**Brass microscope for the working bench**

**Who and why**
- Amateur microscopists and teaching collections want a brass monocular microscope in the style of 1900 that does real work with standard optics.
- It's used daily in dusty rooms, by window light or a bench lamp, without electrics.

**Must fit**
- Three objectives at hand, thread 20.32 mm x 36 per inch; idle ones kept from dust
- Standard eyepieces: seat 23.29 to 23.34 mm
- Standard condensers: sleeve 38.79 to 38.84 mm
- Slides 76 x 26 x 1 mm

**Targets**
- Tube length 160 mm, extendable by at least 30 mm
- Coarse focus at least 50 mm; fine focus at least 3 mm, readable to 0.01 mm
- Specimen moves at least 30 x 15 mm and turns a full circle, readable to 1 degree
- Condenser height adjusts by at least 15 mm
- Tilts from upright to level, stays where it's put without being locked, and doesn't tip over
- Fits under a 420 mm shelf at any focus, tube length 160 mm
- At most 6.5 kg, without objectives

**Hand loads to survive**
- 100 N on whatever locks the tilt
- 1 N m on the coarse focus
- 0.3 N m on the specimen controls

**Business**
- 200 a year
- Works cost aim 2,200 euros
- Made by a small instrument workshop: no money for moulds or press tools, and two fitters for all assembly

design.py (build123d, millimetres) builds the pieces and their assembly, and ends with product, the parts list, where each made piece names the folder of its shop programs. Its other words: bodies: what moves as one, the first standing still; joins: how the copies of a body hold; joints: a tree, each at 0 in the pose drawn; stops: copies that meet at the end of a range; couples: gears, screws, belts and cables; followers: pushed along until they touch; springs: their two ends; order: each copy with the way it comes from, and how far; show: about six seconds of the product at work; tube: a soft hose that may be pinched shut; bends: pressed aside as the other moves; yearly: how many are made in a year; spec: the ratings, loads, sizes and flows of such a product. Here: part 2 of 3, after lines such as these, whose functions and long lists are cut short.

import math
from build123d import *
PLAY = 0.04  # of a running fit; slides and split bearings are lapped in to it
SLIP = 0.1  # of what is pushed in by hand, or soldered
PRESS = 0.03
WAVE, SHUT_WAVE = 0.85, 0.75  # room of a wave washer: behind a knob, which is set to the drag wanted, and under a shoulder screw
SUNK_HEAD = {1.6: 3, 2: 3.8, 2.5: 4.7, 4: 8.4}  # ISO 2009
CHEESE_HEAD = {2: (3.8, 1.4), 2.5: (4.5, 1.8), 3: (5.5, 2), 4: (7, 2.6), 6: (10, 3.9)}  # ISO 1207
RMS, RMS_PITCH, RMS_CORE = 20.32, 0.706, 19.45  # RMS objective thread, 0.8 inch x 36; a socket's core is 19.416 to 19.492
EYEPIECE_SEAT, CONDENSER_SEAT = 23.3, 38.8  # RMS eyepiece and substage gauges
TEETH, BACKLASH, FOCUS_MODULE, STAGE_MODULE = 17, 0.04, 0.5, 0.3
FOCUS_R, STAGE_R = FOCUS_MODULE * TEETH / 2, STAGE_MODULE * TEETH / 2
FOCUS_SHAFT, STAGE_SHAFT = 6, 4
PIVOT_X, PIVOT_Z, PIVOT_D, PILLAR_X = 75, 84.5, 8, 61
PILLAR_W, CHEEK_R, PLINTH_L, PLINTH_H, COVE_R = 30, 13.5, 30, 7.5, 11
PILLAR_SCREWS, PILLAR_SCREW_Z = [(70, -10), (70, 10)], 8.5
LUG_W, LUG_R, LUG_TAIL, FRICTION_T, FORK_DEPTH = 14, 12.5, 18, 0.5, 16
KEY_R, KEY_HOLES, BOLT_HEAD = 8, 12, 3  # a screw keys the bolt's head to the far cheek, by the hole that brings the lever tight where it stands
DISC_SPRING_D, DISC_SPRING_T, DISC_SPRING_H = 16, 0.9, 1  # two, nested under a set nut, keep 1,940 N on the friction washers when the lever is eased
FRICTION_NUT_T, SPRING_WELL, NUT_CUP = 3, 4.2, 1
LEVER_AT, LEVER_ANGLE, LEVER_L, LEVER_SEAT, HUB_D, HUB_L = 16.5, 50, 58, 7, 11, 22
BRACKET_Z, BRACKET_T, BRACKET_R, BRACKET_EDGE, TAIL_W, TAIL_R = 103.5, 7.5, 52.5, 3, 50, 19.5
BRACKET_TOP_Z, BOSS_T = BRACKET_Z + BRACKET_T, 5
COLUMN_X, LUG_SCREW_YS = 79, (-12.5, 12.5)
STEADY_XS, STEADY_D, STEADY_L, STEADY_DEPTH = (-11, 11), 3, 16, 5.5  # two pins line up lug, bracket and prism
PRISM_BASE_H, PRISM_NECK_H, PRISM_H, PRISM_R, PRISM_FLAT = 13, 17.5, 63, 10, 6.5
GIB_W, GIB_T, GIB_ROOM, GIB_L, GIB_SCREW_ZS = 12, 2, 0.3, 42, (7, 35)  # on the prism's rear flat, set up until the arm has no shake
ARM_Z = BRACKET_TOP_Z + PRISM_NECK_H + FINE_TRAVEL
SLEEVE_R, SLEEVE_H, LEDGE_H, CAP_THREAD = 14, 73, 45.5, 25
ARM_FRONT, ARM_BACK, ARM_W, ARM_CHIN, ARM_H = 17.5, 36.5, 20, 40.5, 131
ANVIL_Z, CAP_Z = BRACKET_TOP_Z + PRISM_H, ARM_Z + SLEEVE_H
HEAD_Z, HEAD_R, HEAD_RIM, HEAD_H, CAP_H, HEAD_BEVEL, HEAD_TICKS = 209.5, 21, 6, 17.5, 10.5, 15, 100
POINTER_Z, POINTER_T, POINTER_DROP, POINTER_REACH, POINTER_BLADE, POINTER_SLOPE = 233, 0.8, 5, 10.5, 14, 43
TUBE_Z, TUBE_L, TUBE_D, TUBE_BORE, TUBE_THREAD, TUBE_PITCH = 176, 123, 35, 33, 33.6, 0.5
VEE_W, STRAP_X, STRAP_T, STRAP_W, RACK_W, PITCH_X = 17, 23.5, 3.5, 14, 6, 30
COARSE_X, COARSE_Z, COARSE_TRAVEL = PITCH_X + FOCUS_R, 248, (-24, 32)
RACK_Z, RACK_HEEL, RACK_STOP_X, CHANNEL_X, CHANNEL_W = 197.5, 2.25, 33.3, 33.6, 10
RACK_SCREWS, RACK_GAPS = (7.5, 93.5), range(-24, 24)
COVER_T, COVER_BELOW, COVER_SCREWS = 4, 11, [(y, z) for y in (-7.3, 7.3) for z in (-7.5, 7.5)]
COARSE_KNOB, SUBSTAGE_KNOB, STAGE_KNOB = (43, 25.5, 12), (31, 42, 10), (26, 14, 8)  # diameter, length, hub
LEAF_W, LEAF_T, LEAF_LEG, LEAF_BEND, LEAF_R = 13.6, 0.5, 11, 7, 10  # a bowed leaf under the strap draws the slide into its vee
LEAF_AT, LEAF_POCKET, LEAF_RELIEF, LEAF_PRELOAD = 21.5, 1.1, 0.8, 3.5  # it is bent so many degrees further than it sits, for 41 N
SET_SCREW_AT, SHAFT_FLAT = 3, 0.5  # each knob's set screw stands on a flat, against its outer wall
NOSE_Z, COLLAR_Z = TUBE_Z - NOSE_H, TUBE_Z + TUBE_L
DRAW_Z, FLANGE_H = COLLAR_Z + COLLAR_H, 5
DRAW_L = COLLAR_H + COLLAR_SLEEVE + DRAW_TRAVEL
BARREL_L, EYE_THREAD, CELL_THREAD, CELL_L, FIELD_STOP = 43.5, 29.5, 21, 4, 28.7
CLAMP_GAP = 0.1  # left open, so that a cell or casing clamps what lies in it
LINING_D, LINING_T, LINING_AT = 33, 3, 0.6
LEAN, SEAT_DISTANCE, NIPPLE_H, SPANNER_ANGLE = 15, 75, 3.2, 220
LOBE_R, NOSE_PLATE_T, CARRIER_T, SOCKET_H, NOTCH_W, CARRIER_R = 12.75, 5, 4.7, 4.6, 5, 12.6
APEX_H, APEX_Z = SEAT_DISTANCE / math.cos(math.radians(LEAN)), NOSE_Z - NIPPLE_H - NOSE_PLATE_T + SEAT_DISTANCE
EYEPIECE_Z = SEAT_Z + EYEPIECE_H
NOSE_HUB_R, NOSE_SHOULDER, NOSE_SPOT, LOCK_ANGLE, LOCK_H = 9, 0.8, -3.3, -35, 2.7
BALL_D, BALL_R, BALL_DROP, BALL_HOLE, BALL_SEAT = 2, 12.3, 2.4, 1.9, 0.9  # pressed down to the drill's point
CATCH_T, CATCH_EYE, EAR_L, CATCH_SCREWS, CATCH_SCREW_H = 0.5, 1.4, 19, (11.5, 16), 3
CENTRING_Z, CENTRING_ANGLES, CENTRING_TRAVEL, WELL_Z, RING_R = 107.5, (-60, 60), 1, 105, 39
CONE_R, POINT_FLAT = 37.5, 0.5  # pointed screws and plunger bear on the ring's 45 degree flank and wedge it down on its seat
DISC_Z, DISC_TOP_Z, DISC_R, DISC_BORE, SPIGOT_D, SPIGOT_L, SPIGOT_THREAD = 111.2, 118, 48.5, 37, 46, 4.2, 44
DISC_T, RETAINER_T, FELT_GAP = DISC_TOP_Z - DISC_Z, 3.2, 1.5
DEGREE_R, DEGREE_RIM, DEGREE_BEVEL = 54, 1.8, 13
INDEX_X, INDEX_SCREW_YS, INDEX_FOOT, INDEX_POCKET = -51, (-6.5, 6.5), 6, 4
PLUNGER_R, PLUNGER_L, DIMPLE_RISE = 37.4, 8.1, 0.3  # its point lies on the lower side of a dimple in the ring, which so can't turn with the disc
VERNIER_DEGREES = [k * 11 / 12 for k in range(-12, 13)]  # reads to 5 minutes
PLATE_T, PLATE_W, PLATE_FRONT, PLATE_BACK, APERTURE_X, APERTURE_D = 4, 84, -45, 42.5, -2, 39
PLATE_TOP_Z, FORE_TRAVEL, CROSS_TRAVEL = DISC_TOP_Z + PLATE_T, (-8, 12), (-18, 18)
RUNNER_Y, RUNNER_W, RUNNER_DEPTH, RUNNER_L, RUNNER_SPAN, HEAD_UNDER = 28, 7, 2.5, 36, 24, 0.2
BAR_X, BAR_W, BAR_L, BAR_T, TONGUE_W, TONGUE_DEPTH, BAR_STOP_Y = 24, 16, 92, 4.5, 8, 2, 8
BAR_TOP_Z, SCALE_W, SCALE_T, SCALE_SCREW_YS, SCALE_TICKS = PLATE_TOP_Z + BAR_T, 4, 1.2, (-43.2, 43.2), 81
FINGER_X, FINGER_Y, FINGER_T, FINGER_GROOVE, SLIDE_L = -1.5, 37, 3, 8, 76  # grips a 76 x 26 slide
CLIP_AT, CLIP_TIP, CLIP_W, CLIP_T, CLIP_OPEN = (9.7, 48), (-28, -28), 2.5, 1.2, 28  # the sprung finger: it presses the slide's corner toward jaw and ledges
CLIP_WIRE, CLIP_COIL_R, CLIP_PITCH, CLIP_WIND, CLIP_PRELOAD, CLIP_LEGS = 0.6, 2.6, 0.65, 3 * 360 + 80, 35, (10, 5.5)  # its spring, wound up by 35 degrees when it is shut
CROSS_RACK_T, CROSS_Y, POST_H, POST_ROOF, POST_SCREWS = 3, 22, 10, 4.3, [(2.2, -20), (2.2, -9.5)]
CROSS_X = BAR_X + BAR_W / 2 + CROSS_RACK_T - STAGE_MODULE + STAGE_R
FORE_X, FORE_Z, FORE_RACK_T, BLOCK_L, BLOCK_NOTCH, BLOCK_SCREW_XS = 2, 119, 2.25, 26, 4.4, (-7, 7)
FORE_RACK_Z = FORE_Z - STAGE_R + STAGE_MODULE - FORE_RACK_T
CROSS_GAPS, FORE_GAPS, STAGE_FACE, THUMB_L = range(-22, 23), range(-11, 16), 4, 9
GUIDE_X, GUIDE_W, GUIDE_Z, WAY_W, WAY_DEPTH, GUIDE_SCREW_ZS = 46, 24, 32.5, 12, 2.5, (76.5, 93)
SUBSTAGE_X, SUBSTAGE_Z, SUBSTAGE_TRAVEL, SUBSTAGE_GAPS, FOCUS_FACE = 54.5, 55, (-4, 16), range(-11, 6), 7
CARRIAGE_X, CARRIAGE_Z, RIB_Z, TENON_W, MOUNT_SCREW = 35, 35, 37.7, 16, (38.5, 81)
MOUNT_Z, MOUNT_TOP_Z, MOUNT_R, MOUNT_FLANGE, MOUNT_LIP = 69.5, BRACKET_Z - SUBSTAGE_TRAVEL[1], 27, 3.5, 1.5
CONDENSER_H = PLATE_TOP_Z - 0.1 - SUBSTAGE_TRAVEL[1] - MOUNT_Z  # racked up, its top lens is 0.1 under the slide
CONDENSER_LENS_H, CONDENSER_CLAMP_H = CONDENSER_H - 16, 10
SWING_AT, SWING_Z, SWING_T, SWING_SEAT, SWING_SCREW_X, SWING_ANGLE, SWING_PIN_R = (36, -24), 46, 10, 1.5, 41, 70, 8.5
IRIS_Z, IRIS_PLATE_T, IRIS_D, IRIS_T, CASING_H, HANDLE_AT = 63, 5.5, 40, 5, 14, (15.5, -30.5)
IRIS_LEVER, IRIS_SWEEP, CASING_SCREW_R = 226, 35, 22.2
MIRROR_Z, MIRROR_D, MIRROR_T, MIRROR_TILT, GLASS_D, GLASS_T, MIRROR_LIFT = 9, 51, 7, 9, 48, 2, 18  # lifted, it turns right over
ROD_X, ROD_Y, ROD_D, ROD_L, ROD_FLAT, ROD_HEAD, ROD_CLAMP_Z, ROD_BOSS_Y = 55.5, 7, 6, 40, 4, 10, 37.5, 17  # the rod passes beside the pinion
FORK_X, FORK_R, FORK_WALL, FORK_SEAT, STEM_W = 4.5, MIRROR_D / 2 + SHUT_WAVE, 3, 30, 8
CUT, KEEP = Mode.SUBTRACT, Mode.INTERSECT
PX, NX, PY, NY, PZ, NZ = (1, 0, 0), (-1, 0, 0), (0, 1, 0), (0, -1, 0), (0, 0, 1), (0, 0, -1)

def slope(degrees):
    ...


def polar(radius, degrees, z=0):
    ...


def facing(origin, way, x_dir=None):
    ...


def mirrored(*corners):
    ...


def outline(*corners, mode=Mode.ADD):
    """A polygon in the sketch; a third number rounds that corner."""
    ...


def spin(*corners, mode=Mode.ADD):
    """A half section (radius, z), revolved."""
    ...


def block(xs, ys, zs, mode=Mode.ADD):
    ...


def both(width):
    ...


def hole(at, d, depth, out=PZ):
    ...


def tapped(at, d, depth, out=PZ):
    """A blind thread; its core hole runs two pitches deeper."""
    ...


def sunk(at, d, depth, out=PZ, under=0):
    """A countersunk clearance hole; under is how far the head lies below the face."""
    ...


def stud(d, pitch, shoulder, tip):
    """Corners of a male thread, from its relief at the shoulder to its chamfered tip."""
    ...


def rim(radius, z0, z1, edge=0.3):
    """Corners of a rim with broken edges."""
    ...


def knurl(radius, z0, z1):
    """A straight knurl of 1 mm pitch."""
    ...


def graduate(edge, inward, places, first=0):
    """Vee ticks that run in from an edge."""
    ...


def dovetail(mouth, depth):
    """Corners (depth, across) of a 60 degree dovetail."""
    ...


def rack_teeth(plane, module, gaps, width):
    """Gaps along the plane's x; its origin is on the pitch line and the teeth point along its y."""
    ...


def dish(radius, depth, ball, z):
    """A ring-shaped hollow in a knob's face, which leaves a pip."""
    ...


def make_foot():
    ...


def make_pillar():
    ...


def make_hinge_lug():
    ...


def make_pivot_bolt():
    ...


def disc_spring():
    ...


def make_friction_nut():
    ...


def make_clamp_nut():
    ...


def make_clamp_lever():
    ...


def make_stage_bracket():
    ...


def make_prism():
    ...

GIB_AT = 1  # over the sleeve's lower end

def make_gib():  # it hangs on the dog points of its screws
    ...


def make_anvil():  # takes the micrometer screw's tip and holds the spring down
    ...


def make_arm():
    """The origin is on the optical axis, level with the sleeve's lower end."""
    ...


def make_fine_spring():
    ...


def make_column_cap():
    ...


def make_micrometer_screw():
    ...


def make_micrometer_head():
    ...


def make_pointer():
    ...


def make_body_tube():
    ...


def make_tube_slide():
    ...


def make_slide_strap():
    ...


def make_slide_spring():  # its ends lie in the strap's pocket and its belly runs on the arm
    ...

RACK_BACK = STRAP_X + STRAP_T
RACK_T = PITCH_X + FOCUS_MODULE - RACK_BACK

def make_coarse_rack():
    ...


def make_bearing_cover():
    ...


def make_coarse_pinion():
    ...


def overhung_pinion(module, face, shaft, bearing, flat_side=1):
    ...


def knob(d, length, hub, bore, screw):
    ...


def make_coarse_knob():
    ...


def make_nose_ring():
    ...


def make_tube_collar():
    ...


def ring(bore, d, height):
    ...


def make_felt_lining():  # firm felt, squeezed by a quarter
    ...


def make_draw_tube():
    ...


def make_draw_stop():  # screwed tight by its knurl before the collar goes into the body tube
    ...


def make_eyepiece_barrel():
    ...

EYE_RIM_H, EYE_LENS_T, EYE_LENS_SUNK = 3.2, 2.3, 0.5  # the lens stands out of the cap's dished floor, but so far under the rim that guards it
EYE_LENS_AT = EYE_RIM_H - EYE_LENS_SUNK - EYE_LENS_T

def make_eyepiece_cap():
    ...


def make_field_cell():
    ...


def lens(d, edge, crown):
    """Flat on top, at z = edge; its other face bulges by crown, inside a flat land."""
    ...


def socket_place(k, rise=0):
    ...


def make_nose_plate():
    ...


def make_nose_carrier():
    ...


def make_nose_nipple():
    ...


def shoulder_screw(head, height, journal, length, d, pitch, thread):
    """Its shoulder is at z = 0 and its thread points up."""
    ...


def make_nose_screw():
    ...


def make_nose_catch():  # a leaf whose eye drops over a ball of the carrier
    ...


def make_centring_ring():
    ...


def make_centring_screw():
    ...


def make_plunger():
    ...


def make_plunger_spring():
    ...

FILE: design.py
def make_stage_disc():
    journal, end = SPIGOT_D / 2 - PLAY, -SPIGOT_L - RETAINER_T
    with BuildPart() as disc:
        spin((DISC_BORE / 2, end), *stud(SPIGOT_THREAD, 0.5, -SPIGOT_L, end)[::-1], (journal, -SPIGOT_L), (journal, 0), (DISC_R, 0), (DISC_R, DISC_T), (DISC_BORE / 2, DISC_T))
        with BuildSketch(Plane((0, 0, DISC_T), x_dir=NZ, z_dir=PX)), Locations((0, -RUNNER_Y), (0, RUNNER_Y)):
            outline(*dovetail(RUNNER_W, RUNNER_DEPTH))
        extrude(amount=DISC_R, both=True, mode=CUT)
        with BuildSketch(Plane.XY.offset(DISC_T)), Locations((sum(FORE_TRAVEL) / 2, -RUNNER_Y)):
            SlotCenterToCenter(FORE_TRAVEL[1] - FORE_TRAVEL[0] - 0.5, 2.5)  # for the stop screw
        extrude(amount=-4.6, mode=CUT)
        block((-DISC_R, 0), both(4), (DISC_T - 1, DISC_T), CUT)
        block(both(2 * DISC_R), (PLATE_W / 2 - 0.2, DISC_R), (FORE_RACK_Z - DISC_Z, DISC_T), CUT)  # seat of the rack
    return disc.part


def make_degree_ring():
    with BuildPart() as circle:
        spin((DISC_R + 0.03, 0), (DEGREE_R, 0), (DEGREE_R, DEGREE_RIM), (DISC_R + 0.03, DEGREE_RIM + (DEGREE_R - DISC_R) * slope(DEGREE_BEVEL)))
        graduate((DEGREE_R, 0, DEGREE_RIM), (-1, 0, slope(DEGREE_BEVEL)), PolarLocations(0, 360).locations)
    return circle.part


def make_disc_retainer():
    with BuildPart() as retainer:
        spin((SPIGOT_THREAD / 2, 0), *rim(28, 0, RETAINER_T), (SPIGOT_THREAD / 2, RETAINER_T))
        for x in both(50.5):
            hole((x, 0, 0), 2, RETAINER_T, NZ)  # for a pin spanner
    return retainer.part


def make_felt_washer():  # soft felt, squeezed by a quarter
    return ring(SPIGOT_D + 0.5, 52, 2)


INDEX_TOP, INDEX_R, INDEX_T = DISC_Z + DEGREE_RIM - CENTRING_Z, DEGREE_R + CENTRING_TRAVEL + 0.2, 2


def make_stage_index():
    """The origin is on the optical axis, level with the plunger, whose spring it holds in."""
    with BuildPart() as index:
        with BuildSketch(Plane.XY.offset(INDEX_TOP)):
            Circle(INDEX_R + 5.5)
            Circle(INDEX_R, mode=CUT)
            outline(*mirrored((0, 14), (-70, 14)), mode=KEEP)
        extrude(amount=-INDEX_T)
        block((INDEX_X - INDEX_FOOT, INDEX_X), both(20), (-3.5, INDEX_TOP - INDEX_T))
        graduate((-INDEX_R, 0, INDEX_TOP), NX, [Rot(0, 0, angle) for angle in VERNIER_DEGREES], -12)
        hole((INDEX_X, 0, 0), 4, INDEX_POCKET, PX)
        for y in INDEX_SCREW_YS:
            sunk((INDEX_X - INDEX_FOOT, y, 0), 2.5, INDEX_FOOT, NX)
    return index.part


def make_stage_plate():
    side = PLATE_W / 2
    with BuildPart() as plate:
        with BuildSketch():
            with BuildLine():
                Polyline(*mirrored((-26, side), (BAR_X + BAR_W / 2, side), (PLATE_BACK, 27)))
                ThreePointArc((-26, side), (PLATE_FRONT, 0), (-26, -side))
            make_face()
            with Locations((APERTURE_X, 0)):
                Circle(APERTURE_D / 2, mode=CUT)
            SlotCenterPoint((-20, 0), (-36, 0), 8, mode=CUT)
            with Locations((BAR_X, BAR_STOP_Y)):
                SlotCenterToCenter(CROSS_TRAVEL[1] - CROSS_TRAVEL[0] - 0.5, 2.5, rotation=90, mode=CUT)  # for the stop screw
        extrude(amount=PLATE_T)
        with BuildSketch(Plane((BAR_X, 0, PLATE_T), x_dir=NZ, z_dir=PY)):
            outline(*dovetail(TONGUE_W, TONGUE_DEPTH))
        extrude(amount=side, both=True, mode=CUT)
        for at in ((-RUNNER_SPAN, RUNNER_Y, PLATE_T), (0, RUNNER_Y, PLATE_T), (0, -RUNNER_Y, PLATE_T)):
            sunk(at, 2, PLATE_T)
        sunk((RUNNER_SPAN, -RUNNER_Y, PLATE_T - TONGUE_DEPTH), 2, PLATE_T, under=HEAD_UNDER)
        for x, y in POST_SCREWS:
            hole((CROSS_X + x, CROSS_Y + y, PLATE_T), 2, PLATE_T)
        for x in BLOCK_SCREW_XS:
            tapped((FORE_X + x, side, PLATE_T / 2), 2, 5, PY)
    return plate.part


def make_runner():
    with BuildPart() as runner:
        with BuildSketch(Plane((0, 0, 0), x_dir=NZ, z_dir=PX)):
            outline(*dovetail(RUNNER_W - 2 * PLAY, RUNNER_DEPTH - 0.1))
        extrude(amount=RUNNER_L / 2, both=True)
        for x in both(RUNNER_SPAN):
            hole((x, 0, 0), 2, RUNNER_DEPTH)
    return runner.part


SCALE_X = (BAR_W - SCALE_W) / 2


def make_cross_bar():
    with BuildPart() as bar:
        with BuildSketch(Plane((0, 0, 0), x_dir=NZ, z_dir=PY)):
            outline(*dovetail(TONGUE_W - 2 * PLAY, TONGUE_DEPTH - 0.1))
        extrude(amount=BAR_L / 2, both=True)
        block(both(BAR_W), both(BAR_L), (0, BAR_T))
        with BuildSketch(Plane.XY.offset(BAR_T)), Locations((FINGER_X, -BAR_L / 2 - 4), (FINGER_X, BAR_L / 2 + 14)):
            RectangleRounded(FINGER_GROOVE, 74, 2)
        extrude(amount=-1, mode=CUT)
        for y in both(2 * FINGER_Y):
            hole((FINGER_X, y, BAR_T), 3, BAR_T + TONGUE_DEPTH)
        for y in SCALE_SCREW_YS:
            hole((SCALE_X, y, BAR_T), 1.6, BAR_T)
        hole((0, BAR_STOP_Y, BAR_T), 2, BAR_T + TONGUE_DEPTH)
        sunk((0, BAR_STOP_Y, BAR_T), 2, 1)
    return bar.part


def make_cross_scale():
    with BuildPart() as scale:
        block(both(SCALE_W), both(BAR_L), (0, SCALE_T))
        graduate((SCALE_W / 2, 0, SCALE_T), NX, GridLocations(1, 1, 1, SCALE_TICKS).locations)
        for y in SCALE_SCREW_YS:
            sunk((0, y, SCALE_T), 1.6, SCALE_T)
    return scale.part


def make_cross_rack():
    with BuildPart() as rack:
        block((0, CROSS_RACK_T), (-35, BAR_L / 2 - CROSS_Y), (0, 3.5))
        rack_teeth(Plane((CROSS_RACK_T - STAGE_MODULE, 0, 0), x_dir=NY, z_dir=PZ), STAGE_MODULE, CROSS_GAPS, 8)
    return rack.part


def make_fore_rack():
    with BuildPart() as rack:
        block((-13, 17), (0, STAGE_FACE - 0.4), (0, FORE_RACK_T))
        rack_teeth(Plane.XZ.shift_origin((0, 0, FORE_RACK_T - STAGE_MODULE)), STAGE_MODULE, FORE_GAPS, 8)
    return rack.part


FINGER_FLOOR, FINGER_END, LEDGE_BACK = 0.1 - BAR_T, BAR_L / 2 - FINGER_Y, -BAR_W / 2 - FINGER_X - 0.1
LEDGE_X = LEDGE_BACK - 2.4  # the slide's long edge lies against it
CLIP_EAR = Vector(CLIP_AT) - (BAR_X + FINGER_X, FINGER_Y)


def finger(side):
    """The origin is on the bar's top, under the thumb screw."""
    block((LEDGE_X, 5.2), (-side * 10, side * FINGER_END), (0, FINGER_T))
    block(both(FINGER_GROOVE - 0.1), (-side * 4, side * FINGER_END), (-0.9, 0))
    block((LEDGE_X, LEDGE_BACK), (-side * 10, side * FINGER_END), (FINGER_FLOOR, 0))
    with BuildSketch() as slot:
        SlotCenterToCenter(2, 3.4, rotation=90)
    extrude(slot.sketch, FINGER_T, both=True, mode=CUT)


def make_near_finger():
    jaw, reach = FINGER_Y - SLIDE_L / 2, 20
    with BuildPart() as slider:
        finger(-1)
        with BuildSketch(Plane.XY.offset(FINGER_FLOOR)):
            outline((LEDGE_X, jaw), (-reach, jaw), (-reach, jaw - 3), (LEDGE_X, -FINGER_END))
            with Locations((LEDGE_X - 1.6, jaw)):
                SlotCenterToCenter(1, 3.2, rotation=90, mode=CUT)  # clears the slide's corner
        extrude(amount=2)
    return slider.part


def make_far_finger():
    end = CLIP_EAR.Y + 6.5
    with BuildPart() as slider:
        finger(1)
        block((LEDGE_X, LEDGE_BACK), (FINGER_END, end), (FINGER_FLOOR, FINGER_T))  # stops the sprung finger and bears its spring
        with BuildSketch():
            outline((LEDGE_BACK, FINGER_END), (LEDGE_BACK + 5, FINGER_END), (LEDGE_BACK, end))
            with Locations(CLIP_EAR):
                Circle(4)
                Rectangle(LEDGE_BACK - CLIP_EAR.X, 8, align=(Align.MIN, Align.CENTER))
        extrude(amount=FINGER_T)
        hole(CLIP_EAR + (0, 0, FINGER_T), 4, FINGER_T)
    return slider.part


CLIP_Z, CLIP_HUB_H, CLIP_HEEL = BAR_TOP_Z + FINGER_FLOOR, -FINGER_FLOOR - 0.05, 5
CLIP_LUG = (1 - CLIP_LEGS[0], -CLIP_COIL_R - (CLIP_WIRE + CLIP_W) / 2)


def make_spring_finger():
    """The origin is on its pivot; one heel meets the far finger when it is shut, the other when it is wide open."""
    heel = math.degrees(math.acos((LEDGE_X - CLIP_EAR.X - CLIP_W / 2) / CLIP_HEEL))
    with BuildPart() as clip:
        with BuildSketch():
            SlotArc(Edge.make_three_point_arc((0, 0), CLIP_LUG, CLIP_TIP), CLIP_W)
            Circle(3.4)
            for angle in (-heel, heel + CLIP_OPEN):
                SlotCenterPoint(polar(CLIP_HEEL / 2, angle), polar(CLIP_HEEL, angle), CLIP_W)
        extrude(amount=CLIP_T)
        Cylinder(2.1, CLIP_HUB_H, align=(Align.CENTER, Align.CENTER, Align.MIN))
        with Locations(CLIP_LUG):
            Cylinder(CLIP_W / 2, CLIP_HUB_H, align=(Align.CENTER, Align.CENTER, Align.MIN))  # for the spring's leg and the fingertip
        hole((0, 0, CLIP_HUB_H), 2.5, CLIP_HUB_H)
    return clip.part


CLIP_COIL_AT, CLIP_RISE = Vector(*CLIP_AT, CLIP_Z + CLIP_T + CLIP_WIRE / 2), CLIP_PITCH * CLIP_WIND / 360
CLIP_LEAVES = polar(CLIP_COIL_R, CLIP_WIND - 90, CLIP_RISE)

CLIP_ENDS = (Vector(-CLIP_LEGS[0], -CLIP_COIL_R), CLIP_LEAVES + polar(CLIP_LEGS[1], CLIP_WIND))


def make_finger_spring():
    with BuildPart() as spring:
        with Locations((0, 0, CLIP_RISE / 2)):
            Cylinder(CLIP_COIL_R + CLIP_WIRE / 2, CLIP_RISE + CLIP_WIRE)
            Hole(CLIP_COIL_R - CLIP_WIRE / 2)
        for root, tip in zip((Vector(0, -CLIP_COIL_R), CLIP_LEAVES), CLIP_ENDS):
            with Locations(facing(root, tip - root)):
                Cylinder(CLIP_WIRE / 2 - 0.01, (tip - root).length, align=(Align.CENTER, Align.CENTER, Align.MIN))
    return spring.part


FINGER_SCREW = (7, 2, 4, FINGER_T + 0.1, 2.5, 0.45, 4)


def make_finger_screw():
    return shoulder_screw(*FINGER_SCREW)


THUMB_DISH = (2.5, 0.4, 6, 6.5)


def make_thumb_screw():
    top = THUMB_DISH[3]
    with BuildPart() as screw:
        spin((0, -THUMB_L), *stud(3, 0.5, 0, -THUMB_L)[::-1], (3, 0), (3, 2), *rim(4.75, 2, top), (0, top))
        knurl(4.75, 2, top)
        dish(*THUMB_DISH)
    return screw.part


POST_LIP, POST_TOP = BAR_X + BAR_W / 2 + 0.2 - CROSS_X, BAR_T + SCALE_T
VERNIER_YS = [-17 + 0.9 * k for k in range(11)]  # reads to 0.1 mm


def make_pinion_post():
    back, front = PLATE_BACK - CROSS_X, -1
    with BuildPart() as post:
        with BuildSketch(Plane.XY.offset(POST_ROOF)):
            outline((front, -24), (back, -24), (back, 5.5), (POST_LIP, 5.5), (POST_LIP, -18), (front, -18, 2))
        extrude(amount=POST_TOP - POST_ROOF)
        with BuildSketch():
            outline((front, -24), (back, -24), (back, 5.5), (front, 5.5))
            Circle(3.4, mode=CUT)
        extrude(amount=POST_ROOF)
        with Locations((0, 0, POST_TOP)):
            Cylinder(4.75, POST_H - POST_TOP, align=(Align.CENTER, Align.CENTER, Align.MIN))
        hole((0, 0, POST_H), STAGE_SHAFT, POST_H)
        graduate((POST_LIP, 0, POST_TOP), PX, [Pos(0, y) for y in VERNIER_YS])
        for x, y in POST_SCREWS:
            sunk((x, y, POST_TOP), 2, POST_TOP)
    return post.part


def make_pinion_block():
    top = PLATE_TOP_Z - FORE_Z
    with BuildPart() as bearing:
        with BuildSketch(Plane.XY.offset(top)):
            outline(*[(x, y, *r) for y, x, *r in mirrored((BLOCK_NOTCH, 4.5, 1.5), (0, 4.5), (0, 9.5), (8, 9.5), (8, 3.5, 1.5), (BLOCK_L, 3.5))])
        extrude(amount=-2 * top)
        block(both(20), (0, BLOCK_NOTCH), (-top, -1.8), CUT)  # clears the rack
        hole((0, BLOCK_L, 0), STAGE_SHAFT, BLOCK_L, PY)
        for x in BLOCK_SCREW_XS:
            hole((x, 8, top - PLATE_T / 2), 2.2, 8, PY)
    return bearing.part

def make_cross_pinion():
    return overhung_pinion(STAGE_MODULE, STAGE_FACE, STAGE_SHAFT, POST_H - POST_ROOF, -1)


def make_fore_pinion():
    return overhung_pinion(STAGE_MODULE, STAGE_FACE, STAGE_SHAFT, BLOCK_L - BLOCK_NOTCH)


def make_stage_knob():
    return knob(*STAGE_KNOB, STAGE_SHAFT, 2)


# ---- Substage and mirror

GUIDE_T, GUIDE_H = PILLAR_X - GUIDE_X, BRACKET_Z - GUIDE_Z
RIB_X = SUBSTAGE_X - FOCUS_R + FOCUS_MODULE - GUIDE_X
GUIDE_SCREW_X = GUIDE_T - 6


def make_substage_guide():
    pinion = (SUBSTAGE_X - GUIDE_X, GUIDE_W / 2, SUBSTAGE_Z - GUIDE_Z)
    clamp = Vector(ROD_X - GUIDE_X, ROD_BOSS_Y, ROD_CLAMP_Z - GUIDE_Z)
    with BuildPart() as guide:
        with BuildSketch(Plane.YZ):
            outline((-GUIDE_W / 2, 0), (clamp.Y, 0), (clamp.Y, 2 * clamp.Z), (GUIDE_W / 2, 3 * clamp.Z, 6), (GUIDE_W / 2, GUIDE_H), (-GUIDE_W / 2, GUIDE_H))  # with a boss for the thumb screw
        extrude(amount=GUIDE_T)
        with BuildSketch():
            outline(*dovetail(WAY_W, WAY_DEPTH))
        extrude(amount=GUIDE_H, mode=CUT)
        with BuildSketch(Plane.YZ), Locations((0, RIB_Z + SUBSTAGE_TRAVEL[0] - GUIDE_Z)):
            RectangleRounded(CHANNEL_W, GUIDE_H, 2, align=(Align.CENTER, Align.MIN))  # its end stops the rack
        extrude(amount=RIB_X + 0.4, mode=CUT)
        hole(pinion, FOCUS_SHAFT, GUIDE_W, PY)
        hole(pinion, 10, (GUIDE_W + FOCUS_FACE) / 2, PY)
        hole((clamp.X, ROD_Y, 0), ROD_D, ROD_L + MIRROR_Z + MIRROR_LIFT + 1 - GUIDE_Z, NZ)
        hole(clamp, 3, ROD_BOSS_Y - ROD_Y, PY)
        for z in GUIDE_SCREW_ZS:
            hole((0, 0, z - GUIDE_Z), 4.5, GUIDE_T, NX)
            hole((0, 0, z - GUIDE_Z), 7.5, GUIDE_SCREW_X, NX)
    return guide.part


CARRIAGE_H, CARRIAGE_FRONT = MOUNT_TOP_Z - CARRIAGE_Z, CARRIAGE_X - GUIDE_X


def make_substage_slide():
    ledge, seat = MOUNT_Z + MOUNT_FLANGE - CARRIAGE_Z, SWING_Z - CARRIAGE_Z
    with BuildPart() as slide:
        with BuildSketch():
            outline(*mirrored((CARRIAGE_FRONT, GUIDE_W / 2), (0, GUIDE_W / 2)))
            outline(*dovetail(WAY_W - 2 * PLAY, WAY_DEPTH - 0.1))
        extrude(amount=CARRIAGE_H)
        block((0, RIB_X), both(RACK_W), (RIB_Z - CARRIAGE_Z, 32))
        rack_teeth(Plane((RIB_X - FOCUS_MODULE, 0, SUBSTAGE_Z - CARRIAGE_Z), x_dir=PZ, z_dir=PY), FOCUS_MODULE, SUBSTAGE_GAPS, RACK_W)
        for side in (-1, 1):
            block((CARRIAGE_FRONT, 0), (side * TENON_W / 2, side * GUIDE_W / 2), (ledge, CARRIAGE_H), CUT)
        block((CARRIAGE_FRONT, 0), (-GUIDE_W / 2, SWING_SEAT - GUIDE_W / 2), (seat - PLAY, seat + SWING_T + PLAY), CUT)
        hole((MOUNT_SCREW[0] - GUIDE_X, TENON_W / 2, MOUNT_SCREW[1] - CARRIAGE_Z), 3, TENON_W, PY)
        hole((SWING_SCREW_X - GUIDE_X, GUIDE_W / 2, seat + SWING_T / 2), 4.5, GUIDE_W, PY)
    return slide.part


def make_substage_pinion():
    return overhung_pinion(FOCUS_MODULE, FOCUS_FACE, FOCUS_SHAFT, (GUIDE_W - FOCUS_FACE) / 2)


def make_substage_knob():
    return knob(*SUBSTAGE_KNOB, FOCUS_SHAFT, 2)


MOUNT_H = MOUNT_TOP_Z - MOUNT_Z


def make_condenser_mount():
    with BuildPart() as mount:
        with BuildSketch(Plane.XY.offset(MOUNT_FLANGE)) as plan:
            outline(*mirrored((0, GUIDE_W / 2), (GUIDE_X - 1, GUIDE_W / 2), (GUIDE_X - 1, TENON_W / 2 + PLAY), (CARRIAGE_X - 3, TENON_W / 2 + PLAY, 3)))
            Circle(MOUNT_R)
            for y in both(GUIDE_W):
                fillet(plan.vertices().sort_by_distance((MOUNT_R, y))[0], 6)
        extrude(amount=MOUNT_H - MOUNT_FLANGE)
        Cylinder(MOUNT_R + 1, MOUNT_FLANGE, align=(Align.CENTER, Align.CENTER, Align.MIN))
        hole((0, 0, 0), CONDENSER_SEAT, MOUNT_H - MOUNT_LIP, NZ)  # the condenser goes in from below, with the iris swung out
        hole((0, 0, MOUNT_H), 35, MOUNT_H)
        hole((0, MOUNT_R, CONDENSER_CLAMP_H), 3, MOUNT_R, PY)
        hole((MOUNT_SCREW[0], GUIDE_W / 2, MOUNT_SCREW[1] - MOUNT_Z), 3.4, GUIDE_W, PY)
    return mount.part


def make_condenser_barrel():
    outside, shoulder = (CONDENSER_SEAT - SLIP) / 2, MOUNT_H - MOUNT_LIP
    with BuildPart() as barrel:
        spin((16.5, 0), *rim(outside, 0, shoulder), (17, shoulder), (17, shoulder + 7.5), (7.2, CONDENSER_H - 3), (7.2, CONDENSER_H), (6.05, CONDENSER_H), (6.05, CONDENSER_H - 2), (5, CONDENSER_H - 2),
             (5, CONDENSER_H - 3), (13, CONDENSER_LENS_H + 4), (13, CONDENSER_LENS_H + 2), (14.05, CONDENSER_LENS_H + 2), (14.05, CONDENSER_LENS_H - 1), (16.5, CONDENSER_LENS_H - 4))
    return barrel.part


SWING_REACH = SWING_SEAT - GUIDE_W / 2 - SWING_AT[1]


def make_swing_bracket():
    with BuildPart() as bracket:
        with BuildSketch():
            Circle(9)
            outline((-9, 0), (9, 0), (9, SWING_REACH), (-3, SWING_REACH), (-8, 4))
        extrude(amount=SWING_T)
        hole((0, 0, SWING_T), 6.2, SWING_T)
        hole((0, SWING_PIN_R, SWING_T), 3 - PRESS, SWING_T)
        tapped((SWING_SCREW_X - SWING_AT[0], SWING_REACH, SWING_T / 2), 4, 8.6, PY)
    return bracket.part


SPACER_H = IRIS_Z - SWING_Z - SWING_T
POST_JOURNAL = SPACER_H + IRIS_PLATE_T + SHUT_WAVE


def make_swing_post():
    with BuildPart() as post:
        spin((0, -16.5), *stud(6, 1, 1.8 - SWING_T, -16.5)[::-1], (3, 1.8 - SWING_T), (3, 0), (4 - PLAY / 2, 0), (4 - PLAY / 2, POST_JOURNAL), *rim(8, POST_JOURNAL, POST_JOURNAL + 2.5), (0, POST_JOURNAL + 2.5))
        for x in both(11):
            hole((x, 0, POST_JOURNAL + 2.5), 2, 1.5)  # for a pin spanner
    return post.part


def make_swing_spacer():
    return ring(8.1, 13, SPACER_H)


def make_swing_nut():
    with BuildPart() as nut:
        spin((3, -7), (5.5, -7), (8, -5), (8, -0.3), (7.7, 0), (3, 0))
        knurl(8, -5, 0)
    return nut.part


CASING_SCREWS = [polar(CASING_SCREW_R, IRIS_LEVER + angle) for angle in (60, 180, 300)]


def make_iris_carrier():
    eye, handle = Vector(SWING_AT), Vector(HANDLE_AT)
    with BuildPart() as carrier:
        with BuildSketch() as plan:
            Circle(MOUNT_R)
            for end, width, tip in ((eye, 14, 9.5), (handle, 6, 3)):
                Rectangle(end.length, width, rotation=math.degrees(math.atan2(end.Y, end.X)), align=(Align.MIN, Align.CENTER))
                with Locations(end):
                    Circle(tip)
            fillet([v for v in plan.vertices() if abs(Vector(v).length - MOUNT_R) < 0.01 and v.Y < -1], 2.1)
            with Locations(eye):
                SlotArc(Edge.make_circle(SWING_PIN_R, start_angle=90 - SWING_ANGLE, end_angle=90), 3.05, mode=CUT)  # for the stop pin
        extrude(amount=IRIS_PLATE_T)
        for at, d in (((0, 0), 34), (SWING_AT, 8), (HANDLE_AT, 3)):
            hole((*at, IRIS_PLATE_T), d, IRIS_PLATE_T)
        for at in CASING_SCREWS:
            sunk(at + (0, 0, IRIS_PLATE_T), 2, IRIS_PLATE_T)
    return carrier.part


HANDLE_R, HANDLE_H, TOMMY_D, TOMMY_DEPTH = 2.75, 5.5, 1.5, 3.5


def make_swing_handle():
    with BuildPart() as handle:
        spin((0, -5), *stud(3, 0.5, 0, -5)[::-1], (HANDLE_R, 0), (HANDLE_R, HANDLE_H), (1.2, HANDLE_H), (1.2, 7.5, 0.8), (0, 7.5))
        hole((0, HANDLE_R, HANDLE_H / 2), TOMMY_D, TOMMY_DEPTH, PY)  # for the tommy bar that screws it tight
    return handle.part


CASING_R, IRIS_SLOT = 25.5, IRIS_T / 2 + 1.3


def make_iris_casing():
    with BuildPart() as casing:
        spin((17, -CASING_H), (CASING_R - 1, -CASING_H, 1.5), (CASING_R - 1, -7.5), (CASING_R - 1.7, -7.5), (CASING_R - 1.7, -5.5), (CASING_R, -5.5), (CASING_R, -CLAMP_GAP),
             (IRIS_D / 2 + 0.05, -CLAMP_GAP), (IRIS_D / 2 + 0.05, -IRIS_T), (17, -IRIS_T))
        ends = [polar(r, IRIS_LEVER + side * IRIS_SWEEP) + polar(1, IRIS_LEVER + side * (IRIS_SWEEP + 90)) for side, r in ((-1, 10), (-1, 40), (1, 40), (1, 10))]
        with BuildSketch():
            outline(*[(p.X, p.Y) for p in ends])  # for the iris lever
        extrude(amount=-IRIS_SLOT, mode=CUT)
        for at in CASING_SCREWS:
            tapped(at, 2, 5.1)
    return casing.part


def make_iris():
    with BuildPart() as iris:
        spin((14, -IRIS_T), (IRIS_D / 2, -IRIS_T), (IRIS_D / 2, -3.6), (17, -3.6), (17, -1.4), (IRIS_D / 2, -1.4), (IRIS_D / 2, 0), (14, 0), (14, -2.3), (10, -2.3), (10, -2.7), (14, -2.7))
    return iris.part


def make_iris_lever():
    with BuildPart() as lever:
        Cylinder(19.5, 2.1)
        with Locations(facing((18, 0, 0), PX)):
            Cylinder(1, 9, align=(Align.CENTER, Align.CENTER, Align.MIN))
            with Locations((0, 0, 8.2)):
                Cylinder(2.3, 8, align=(Align.CENTER, Align.CENTER, Align.MIN))
        Hole(17.05)
    return lever.part


def make_mirror_rod():
    with BuildPart() as rod:
        spin((0, -ROD_HEAD / 2), *rim((ROD_D - PLAY) / 2, -ROD_HEAD / 2, ROD_L), (0, ROD_L))
        with BuildSketch(Plane.XZ.offset(1 - ROD_D / 2)), Locations((0, ROD_CLAMP_Z - MIRROR_Z - MIRROR_LIFT / 2)):
            SlotCenterToCenter(MIRROR_LIFT, 3.05, rotation=90)  # keyway for the thumb screw
        extrude(amount=-2, mode=CUT)
    return rod.part


def make_mirror_block():
    with BuildPart() as head:
        block((-ROD_FLAT, ROD_FLAT + 0.5), (-ROD_HEAD / 2, ROD_Y + ROD_HEAD / 2), both(ROD_HEAD))
        hole((0, ROD_Y, ROD_HEAD / 2), ROD_D, ROD_HEAD)
        hole((-ROD_FLAT, 0, 0), 4, ROD_HEAD, NX)
    return head.part


FORK_END = ROD_X - ROD_FLAT - SHUT_WAVE


def make_mirror_fork():
    outer = FORK_R + FORK_WALL
    with BuildPart() as fork:
        with BuildSketch() as plan:
            SlotCenterPoint((-10, 0), (FORK_X, 0), 2 * outer)
            outline(*mirrored((0, STEM_W / 2), (FORK_END, STEM_W / 2)))
            for y in both(STEM_W):
                fillet(plan.vertices().sort_by_distance((FORK_X + outer, y))[0], 4)
            with BuildSketch(mode=CUT):
                SlotCenterPoint((-10, 0), (FORK_X, 0), 2 * FORK_R)
                split(bisect_by=Plane.YZ.offset(FORK_SEAT), keep=Keep.BOTTOM)
            split(bisect_by=Plane.YZ.offset(-4))
        extrude(amount=MIRROR_T / 2, both=True)
        hole((FORK_END, 0, 0), 5, FORK_END, PX)
        hole((0, outer, 0), 3, 2 * outer, PY)
    return fork.part


SWIVEL_SCREW = (8, 2.5, 5, ROD_X - ROD_FLAT - FORK_SEAT, 4, 0.7, 6.5)


def make_swivel_screw():
    return shoulder_screw(*SWIVEL_SCREW)


def make_mirror_rim():
    face, rib, seat = MIRROR_T / 2, MIRROR_T / 2 - GLASS_T, GLASS_D / 2 + 0.1
    with BuildPart() as cell:
        spin((seat, -face), *rim(MIRROR_D / 2, -face, face, 0.5), (seat, face), (seat, rib), (21, rib), (21, -rib), (seat, -rib))
        for out in (NY, PY):
            hole(Vector(out) * MIRROR_D / 2, 2, 2, out)
    return cell.part


# ---- Standard parts

def slotted_screw(d, length, countersunk):
    with BuildPart() as screw:
        if countersunk:
            head, top = SUNK_HEAD[d], 0
            spin((0, -length), (d / 2, -length), (d / 2, (d - head) / 2 - 0.1), (head / 2, -0.1), (head / 2, 0), (0, 0))
        else:
            head, top = CHEESE_HEAD[d]
            spin((0, -length), (d / 2, -length), (d / 2, 0), (head / 2, 0), (head / 2, top), (0, top))
        block(both(head), both(d / 4), (top - d / 4, top), CUT)
    return screw.part


def set_screw(d, length, dog=0):
    """The origin is at its top; dog is the length of a 2 mm point."""
    with BuildPart() as screw:
        tip = [(1 - PLAY, -length), (1 - PLAY, dog - length), (d / 2, dog - length)] if dog else [(0.38 * d, -length), (d / 2, 0.12 * d - length)]
        spin((0, -length), *tip, (d / 2, 0), (0, 0))
        with BuildSketch():
            if dog:
                Rectangle(d, 0.4)
            else:
                RegularPolygon(d / 4, 6, major_radius=False)
        extrude(amount=-d / 3, mode=CUT)
    return screw.part


def rod(d, length):
    with BuildPart() as pin:
        spin((0, 0), *rim(d / 2, 0, length), (0, length))
    return pin.part


def thread(male, d, pitch, z0, z1, place=Pos()):
    start, end = (list((place * Pos(0, 0, z)).position) for z in (z0, z1))
    return {"male": male, "d": d, "pitch": pitch, "from": start, "to": end}


SUNK_SCREWS = [(1.6, 5), (2, 4), (2, 6), (2, 8), (2, 10), (2.5, 10), (2.5, 12), (4, 20)]
CHEESE_SCREWS = [(2, 3), (2, 8), (2, 12), (2.5, 6), (2.5, 10), (3, 8), (4, 12), (4, 30), (6, 20)]


# ---- The product

if __name__ == "__main__":
    sunk_screw = {size: slotted_screw(*size, True) for size in SUNK_SCREWS}
    cheese_screw = {size: slotted_screw(*size, False) for size in CHEESE_SCREWS}
    wave = {d: ring(bore, outside, 0.5) for d, bore, outside in ((3, 3.2, 6), (5, 5.3, 10), (8, 8.4, 16))}
    knob_wave = {d: ring(bore, outside, WAVE) for d, bore, outside in ((4, 4.3, 9), (6, 6.4, 12))}  # as high as they are fitted
    coarse_knob, stage_knob, thumb_screw, runner, centring_screw = make_coarse_knob(), make_stage_knob(), make_thumb_screw(), make_runner(), make_centring_screw()
    friction_washer, ball, pivot = ring(PIVOT_D + 0.2, 2 * LUG_R, FRICTION_T), Sphere(BALL_D / 2), set_screw(3, 6, 1.5)
    grub = {2: set_screw(2, 2.5), 3: set_screw(3, 3)}

    nut_place = facing((PIVOT_X, -PILLAR_W / 2, PIVOT_Z), NY, PX) * Rot(0, 0, -90 - LEVER_ANGLE)
    nose_place = Pos(0, 0, APEX_Z) * Rot(0, LEAN, 0) * Pos(0, 0, -APEX_H)
    catch_place = facing((LOBE_R, 0, APEX_Z - SEAT_DISTANCE), PX, PY)
    coarse_places = [facing((COARSE_X, side * ARM_W / 2, COARSE_Z), (0, side, 0), (side, 0, 0)) for side in (-1, 1)]
    cross_place = Pos(CROSS_X, CROSS_Y, PLATE_TOP_Z + POST_H)
    fore_place = facing((FORE_X, PLATE_W / 2 + BLOCK_L, FORE_Z), PY, NZ)
    substage_place = facing((SUBSTAGE_X, -GUIDE_W / 2, SUBSTAGE_Z), NY, NX)

    mirror_place = Pos(0, 0, MIRROR_Z) * Rot(0, -MIRROR_TILT, 0)
    on_wave, in_gap = Pos(0, 0, WAVE), Pos(0, 0, 0.15)
    finger_x, swing_top = BAR_X + FINGER_X, SWING_Z + SWING_T
    leaf_x = STRAP_X + LEAF_POCKET - LEAF_T - LEAF_LEG * math.sin(math.radians(LEAF_BEND / 2))
    plunger_x = -PLUNGER_R - PLUNGER_L

    def grub_place(bore, length):
        return on_wave * facing((0, bore / 2 - SHAFT_FLAT + length, SET_SCREW_AT), PY)

    assembly = Compound(children=[
        Pos() * make_foot(),  # Foot-1
        Pos(PIVOT_X, 0, PIVOT_Z) * make_pillar(),  # Pillar-1
        *[facing((x, y, PILLAR_SCREW_Z), NZ) * cheese_screw[6, 20] for x, y in PILLAR_SCREWS],  # Pillar screw
        facing((PIVOT_X, PILLAR_W / 2, PIVOT_Z), NY, PZ) * make_pivot_bolt(),  # Pivot bolt-1
        facing((PIVOT_X, PILLAR_W / 2 + BOLT_HEAD, PIVOT_Z - KEY_R), PY) * cheese_screw[2.5, 10],  # Key screw-1
        *[facing((PIVOT_X, side * LUG_W / 2, PIVOT_Z), (0, side, 0)) * friction_washer for side in (-1, 1)],  # Friction washer
        *[nut_place * Pos(0, 0, z - SPRING_WELL) * disc_spring() for z in (0, DISC_SPRING_T)],  # Disc spring
        nut_place * Pos(0, 0, DISC_SPRING_T + DISC_SPRING_H - SPRING_WELL) * make_friction_nut(),  # Friction nut-1
        nut_place * make_clamp_nut(),  # Clamp nut-1
        nut_place * facing((0, 0, LEVER_AT), PY) * make_clamp_lever(),  # Clamp lever-1
        Pos(PIVOT_X, 0, PIVOT_Z) * make_hinge_lug(),  # Hinge lug-1
        Pos(0, 0, BRACKET_Z) * make_stage_bracket(),  # Stage bracket-1
        *[facing((COLUMN_X, y, BRACKET_Z - BOSS_T), NZ) * sunk_screw[4, 20] for y in LUG_SCREW_YS],  # Lug screw
        *[Pos(COLUMN_X + x, 0, BRACKET_Z + (BRACKET_T - STEADY_L) / 2) * rod(STEADY_D, STEADY_L) for x in STEADY_XS],  # Steady pin

        Pos(COLUMN_X, 0, BRACKET_TOP_Z) * make_prism(),  # Prism-1
        Pos(COLUMN_X, 0, ANVIL_Z) * make_anvil(),  # Anvil-1
        Pos(COLUMN_X, 0, ARM_Z + LEDGE_H) * make_fine_spring(),  # Fine spring-1
        Pos(0, 0, ARM_Z) * make_arm(),  # Arm-1
        facing((COLUMN_X + PRISM_FLAT, 0, ARM_Z + GIB_AT + GIB_L / 2), PX, PY) * make_gib(),  # Gib-1
        *[facing((COLUMN_X + PRISM_FLAT + GIB_T + 4.5, 0, ARM_Z + GIB_AT + z), PX) * pivot for z in GIB_SCREW_ZS],  # Gib screw
        Pos(COLUMN_X, 0, CAP_Z) * make_column_cap(),  # Column cap-1
        Pos(COLUMN_X, 0, HEAD_Z + HEAD_H) * make_micrometer_screw(),  # Micrometer screw-1
        Pos(COLUMN_X, 0, HEAD_Z) * make_micrometer_head(),  # Micrometer head-1
        Pos(ARM_BACK, 0, POINTER_Z) * make_pointer(),  # Pointer-1
        facing((ARM_BACK + POINTER_T, 0, POINTER_Z), PX) * cheese_screw[2.5, 6],  # Pointer screw-1

        facing((COARSE_X, 0, COARSE_Z), PY, NX) * make_coarse_pinion(),  # Coarse pinion-1
        Pos(ARM_BACK, 0, COARSE_Z) * make_bearing_cover(),  # Bearing cover-1
        *[facing((ARM_BACK + COVER_T, y, COARSE_Z + z), PX) * cheese_screw[2, 8] for y, z in COVER_SCREWS],  # Cover screw
        *[place * on_wave * coarse_knob for place in coarse_places],  # Coarse knob
        *[place * grub_place(FOCUS_SHAFT, 3) * grub[3] for place in coarse_places],  # Set screw M3
        *[place * knob_wave[6] for place in coarse_places],  # Wave washer M6
        Pos(0, 0, TUBE_Z) * make_body_tube(),  # Body tube-1
        Pos(0, 0, TUBE_Z) * make_tube_slide(),  # Tube slide-1
        Pos(STRAP_X, 0, RACK_Z) * make_slide_strap(),  # Slide strap-1
        facing((leaf_x, 0, RACK_Z + LEAF_AT), PX, PZ) * Rot(0, LEAF_BEND / 2, 0) * make_slide_spring(),  # Slide spring-1
        Pos(RACK_BACK, 0, RACK_Z) * make_coarse_rack(),  # Coarse rack-1
        *[facing((RACK_BACK + RACK_T, 0, RACK_Z + z), PX) * sunk_screw[2.5, 12] for z in RACK_SCREWS],  # Rack screw
        Pos(0, 0, NOSE_Z) * make_nose_ring(),  # Nose ring-1
        Pos(0, 0, COLLAR_Z) * make_tube_collar(),  # Tube collar-1
        Pos(0, 0, COLLAR_Z + LINING_AT) * make_felt_lining(),  # Felt lining-1
        Pos(0, 0, DRAW_Z) * make_draw_tube(),  # Draw tube-1
        Pos(0, 0, DRAW_Z - DRAW_L) * make_draw_stop(),  # Draw stop-1
        Pos(0, 0, EYEPIECE_Z) * make_eyepiece_barrel(),  # Eyepiece barrel-1
        Pos(0, 0, EYEPIECE_Z) * make_eyepiece_cap(),  # Eyepiece cap-1
        Pos(0, 0, EYEPIECE_Z + EYE_LENS_AT) * lens(10, EYE_LENS_T, 0.4),  # Eye lens-1
        Pos(0, 0, EYEPIECE_Z - BARREL_L - CLAMP_GAP) * make_field_cell(),  # Field cell-1
        Pos(0, 0, EYEPIECE_Z - BARREL_L + CELL_L) * lens(20, 2, 1.4),  # Field lens-1

        Pos(0, 0, NOSE_Z - NIPPLE_H) * make_nose_nipple(),  # Nose nipple-1
        nose_place * make_nose_plate(),  # Nose plate-1
        nose_place * make_nose_carrier(),  # Nose carrier-1
        nose_place * Pos(0, 0, NOSE_SHOULDER) * make_nose_screw(),  # Nose screw-1
        nose_place * Pos(0, 0, NOSE_SPOT - SHUT_WAVE) * in_gap * wave[5],  # Light wave washer-1
        *[nose_place * socket_place(k, -BALL_DROP) * Pos(BALL_R, 0, 0) * ball for k in range(3)],  # Stop ball
        catch_place * make_nose_catch(),  # Nose catch-1
        *[catch_place * Pos(y, CATCH_SCREW_H, CATCH_T) * cheese_screw[2, 3] for y in CATCH_SCREWS],  # Catch screw
        facing(polar(RMS / 2 + 3, LOCK_ANGLE, APEX_Z - SEAT_DISTANCE + LOCK_H), polar(1, LOCK_ANGLE)) * cheese_screw[2, 3],  # Lock screw-1

        Pos(0, 0, WELL_Z) * make_centring_ring(),  # Centring ring-1
        *[facing(polar(CONE_R + POINT_FLAT, angle, CENTRING_Z), polar(1, angle)) * centring_screw for angle in CENTRING_ANGLES],  # Centring screw
        facing((-PLUNGER_R, 0, CENTRING_Z), NX) * make_plunger(),  # Plunger-1
        facing((plunger_x, 0, CENTRING_Z), NX) * make_plunger_spring(),  # Plunger spring-1
        Pos(0, 0, CENTRING_Z) * make_stage_index(),  # Stage index-1
        *[facing((INDEX_X - INDEX_FOOT, y, CENTRING_Z), NX) * sunk_screw[2.5, 10] for y in INDEX_SCREW_YS],  # Index screw
        Pos(0, 0, DISC_Z) * make_stage_disc(),  # Stage disc-1
        Pos(0, 0, DISC_Z) * make_degree_ring(),  # Degree ring-1
        Pos(0, 0, DISC_Z - SPIGOT_L - RETAINER_T) * make_disc_retainer(),  # Disc retainer-1
        Pos(0, 0, DISC_Z - SPIGOT_L) * make_felt_washer(),  # Felt washer-1
        Pos(FORE_X, PLATE_W / 2 + 0.4, FORE_RACK_Z) * make_fore_rack(),  # Fore rack-1
        Pos(0, 0, DISC_TOP_Z) * make_stage_plate(),  # Stage plate-1
        *[Pos(side * RUNNER_SPAN / 2, -side * RUNNER_Y, DISC_TOP_Z) * runner for side in (-1, 1)],  # Runner
        *[Pos(x, RUNNER_Y, PLATE_TOP_Z) * sunk_screw[2, 6] for x in (-RUNNER_SPAN, 0)],  # Runner screw
        Pos(RUNNER_SPAN, -RUNNER_Y, PLATE_TOP_Z - TONGUE_DEPTH - HEAD_UNDER) * sunk_screw[2, 4],  # Short runner screw-1
        *[Pos(at) * sunk_screw[2, 8] for at in ((0, -RUNNER_Y, PLATE_TOP_Z), (BAR_X, BAR_STOP_Y, BAR_TOP_Z))],  # Stop screw
        Pos(BAR_X, 0, PLATE_TOP_Z) * make_cross_bar(),  # Cross bar-1
        Pos(BAR_X + SCALE_X, 0, BAR_TOP_Z) * make_cross_scale(),  # Cross scale-1
        *[Pos(BAR_X + SCALE_X, y, BAR_TOP_Z + SCALE_T) * sunk_screw[1.6, 5] for y in SCALE_SCREW_YS],  # Scale screw
        Pos(BAR_X + BAR_W / 2, CROSS_Y, PLATE_TOP_Z + 0.5) * make_cross_rack(),  # Cross rack-1
        Pos(finger_x, -FINGER_Y, BAR_TOP_Z) * make_near_finger(),  # Near finger-1
        Pos(finger_x, FINGER_Y, BAR_TOP_Z) * make_far_finger(),  # Far finger-1
        Pos(*CLIP_AT, CLIP_Z) * make_spring_finger(),  # Spring finger-1
        Pos(CLIP_COIL_AT) * make_finger_spring(),  # Finger spring-1
        facing((*CLIP_AT, CLIP_Z + CLIP_HUB_H), NZ) * make_finger_screw(),  # Finger screw-1
        *[Pos(finger_x, y, BAR_TOP_Z + FINGER_T) * thumb_screw for y in both(2 * FINGER_Y)],  # Thumb screw
        Pos(CROSS_X, CROSS_Y, PLATE_TOP_Z) * make_pinion_post(),  # Pinion post-1
        *[Pos(CROSS_X + x, CROSS_Y + y, PLATE_TOP_Z + POST_TOP) * sunk_screw[2, 8] for x, y in POST_SCREWS],  # Post screw
        cross_place * Pos(0, 0, POST_ROOF - POST_H) * Rot(0, 0, 180) * make_cross_pinion(),  # Cross pinion-1
        Pos(FORE_X, PLATE_W / 2, FORE_Z) * make_pinion_block(),  # Pinion block-1
        *[facing((FORE_X + x, PLATE_W / 2 + 8, PLATE_TOP_Z - PLATE_T / 2), PY) * cheese_screw[2, 12] for x in BLOCK_SCREW_XS],  # Block screw
        fore_place * Pos(0, 0, BLOCK_NOTCH - BLOCK_L) * make_fore_pinion(),  # Fore pinion-1
        *[place * on_wave * stage_knob for place in (cross_place, fore_place)],  # Stage knob
        *[place * grub_place(d, 2.5) * grub[2] for place, d in ((cross_place, STAGE_SHAFT), (fore_place, STAGE_SHAFT), (substage_place, FOCUS_SHAFT))],  # Set screw M2
        *[place * knob_wave[4] for place in (cross_place, fore_place)],  # Wave washer M4

        Pos(GUIDE_X, 0, GUIDE_Z) * make_substage_guide(),  # Substage guide-1
        *[facing((GUIDE_X + GUIDE_SCREW_X, 0, z), NX) * cheese_screw[4, 12] for z in GUIDE_SCREW_ZS],  # Guide screw
        Pos(GUIDE_X, 0, CARRIAGE_Z) * make_substage_slide(),  # Substage slide-1
        substage_place * Pos(0, 0, (FOCUS_FACE - GUIDE_W) / 2) * make_substage_pinion(),  # Substage pinion-1
        substage_place * knob_wave[6],  # Substage wave washer-1
        substage_place * on_wave * make_substage_knob(),  # Substage knob-1
        Pos(0, 0, MOUNT_Z) * make_condenser_mount(),  # Condenser mount-1
        *[facing((MOUNT_SCREW[0], side * GUIDE_W / 2, MOUNT_SCREW[1]), (0, side, 0)) * cheese_screw[3, 8] for side in (-1, 1)],  # Mount screw
        Pos(0, 0, MOUNT_Z) * make_condenser_barrel(),  # Condenser barrel-1
        Pos(0, 0, MOUNT_Z + CONDENSER_H - 2) * lens(12, 2, 3.5),  # Top lens-1
        Pos(0, 0, MOUNT_Z + CONDENSER_LENS_H) * lens(28, 2, 7),  # Bottom lens-1
        facing((0, (CONDENSER_SEAT - SLIP) / 2 + THUMB_L, MOUNT_Z + CONDENSER_CLAMP_H), PY) * thumb_screw,  # Thumb screw-3
        Pos(*SWING_AT, SWING_Z) * make_swing_bracket(),  # Swing bracket-1
        facing((SWING_SCREW_X, GUIDE_W / 2, SWING_Z + SWING_T / 2), PY) * cheese_screw[4, 30],  # Swing screw-1
        Pos(SWING_AT[0], SWING_AT[1] + SWING_PIN_R, swing_top - 8) * rod(3, 20),  # Stop pin-1
        Pos(*SWING_AT, swing_top) * make_swing_post(),  # Swing post-1
        Pos(*SWING_AT, swing_top) * make_swing_spacer(),  # Swing spacer-1

        Pos(*SWING_AT, SWING_Z) * make_swing_nut(),  # Swing nut-1
        Pos(*SWING_AT, IRIS_Z + IRIS_PLATE_T) * in_gap * wave[8],  # Wave washer M8-1
        Pos(0, 0, IRIS_Z) * make_iris_carrier(),  # Iris carrier-1
        Pos(*HANDLE_AT, IRIS_Z + IRIS_PLATE_T) * make_swing_handle(),  # Swing handle-1
        Pos(0, 0, IRIS_Z) * make_iris_casing(),  # Iris casing-1
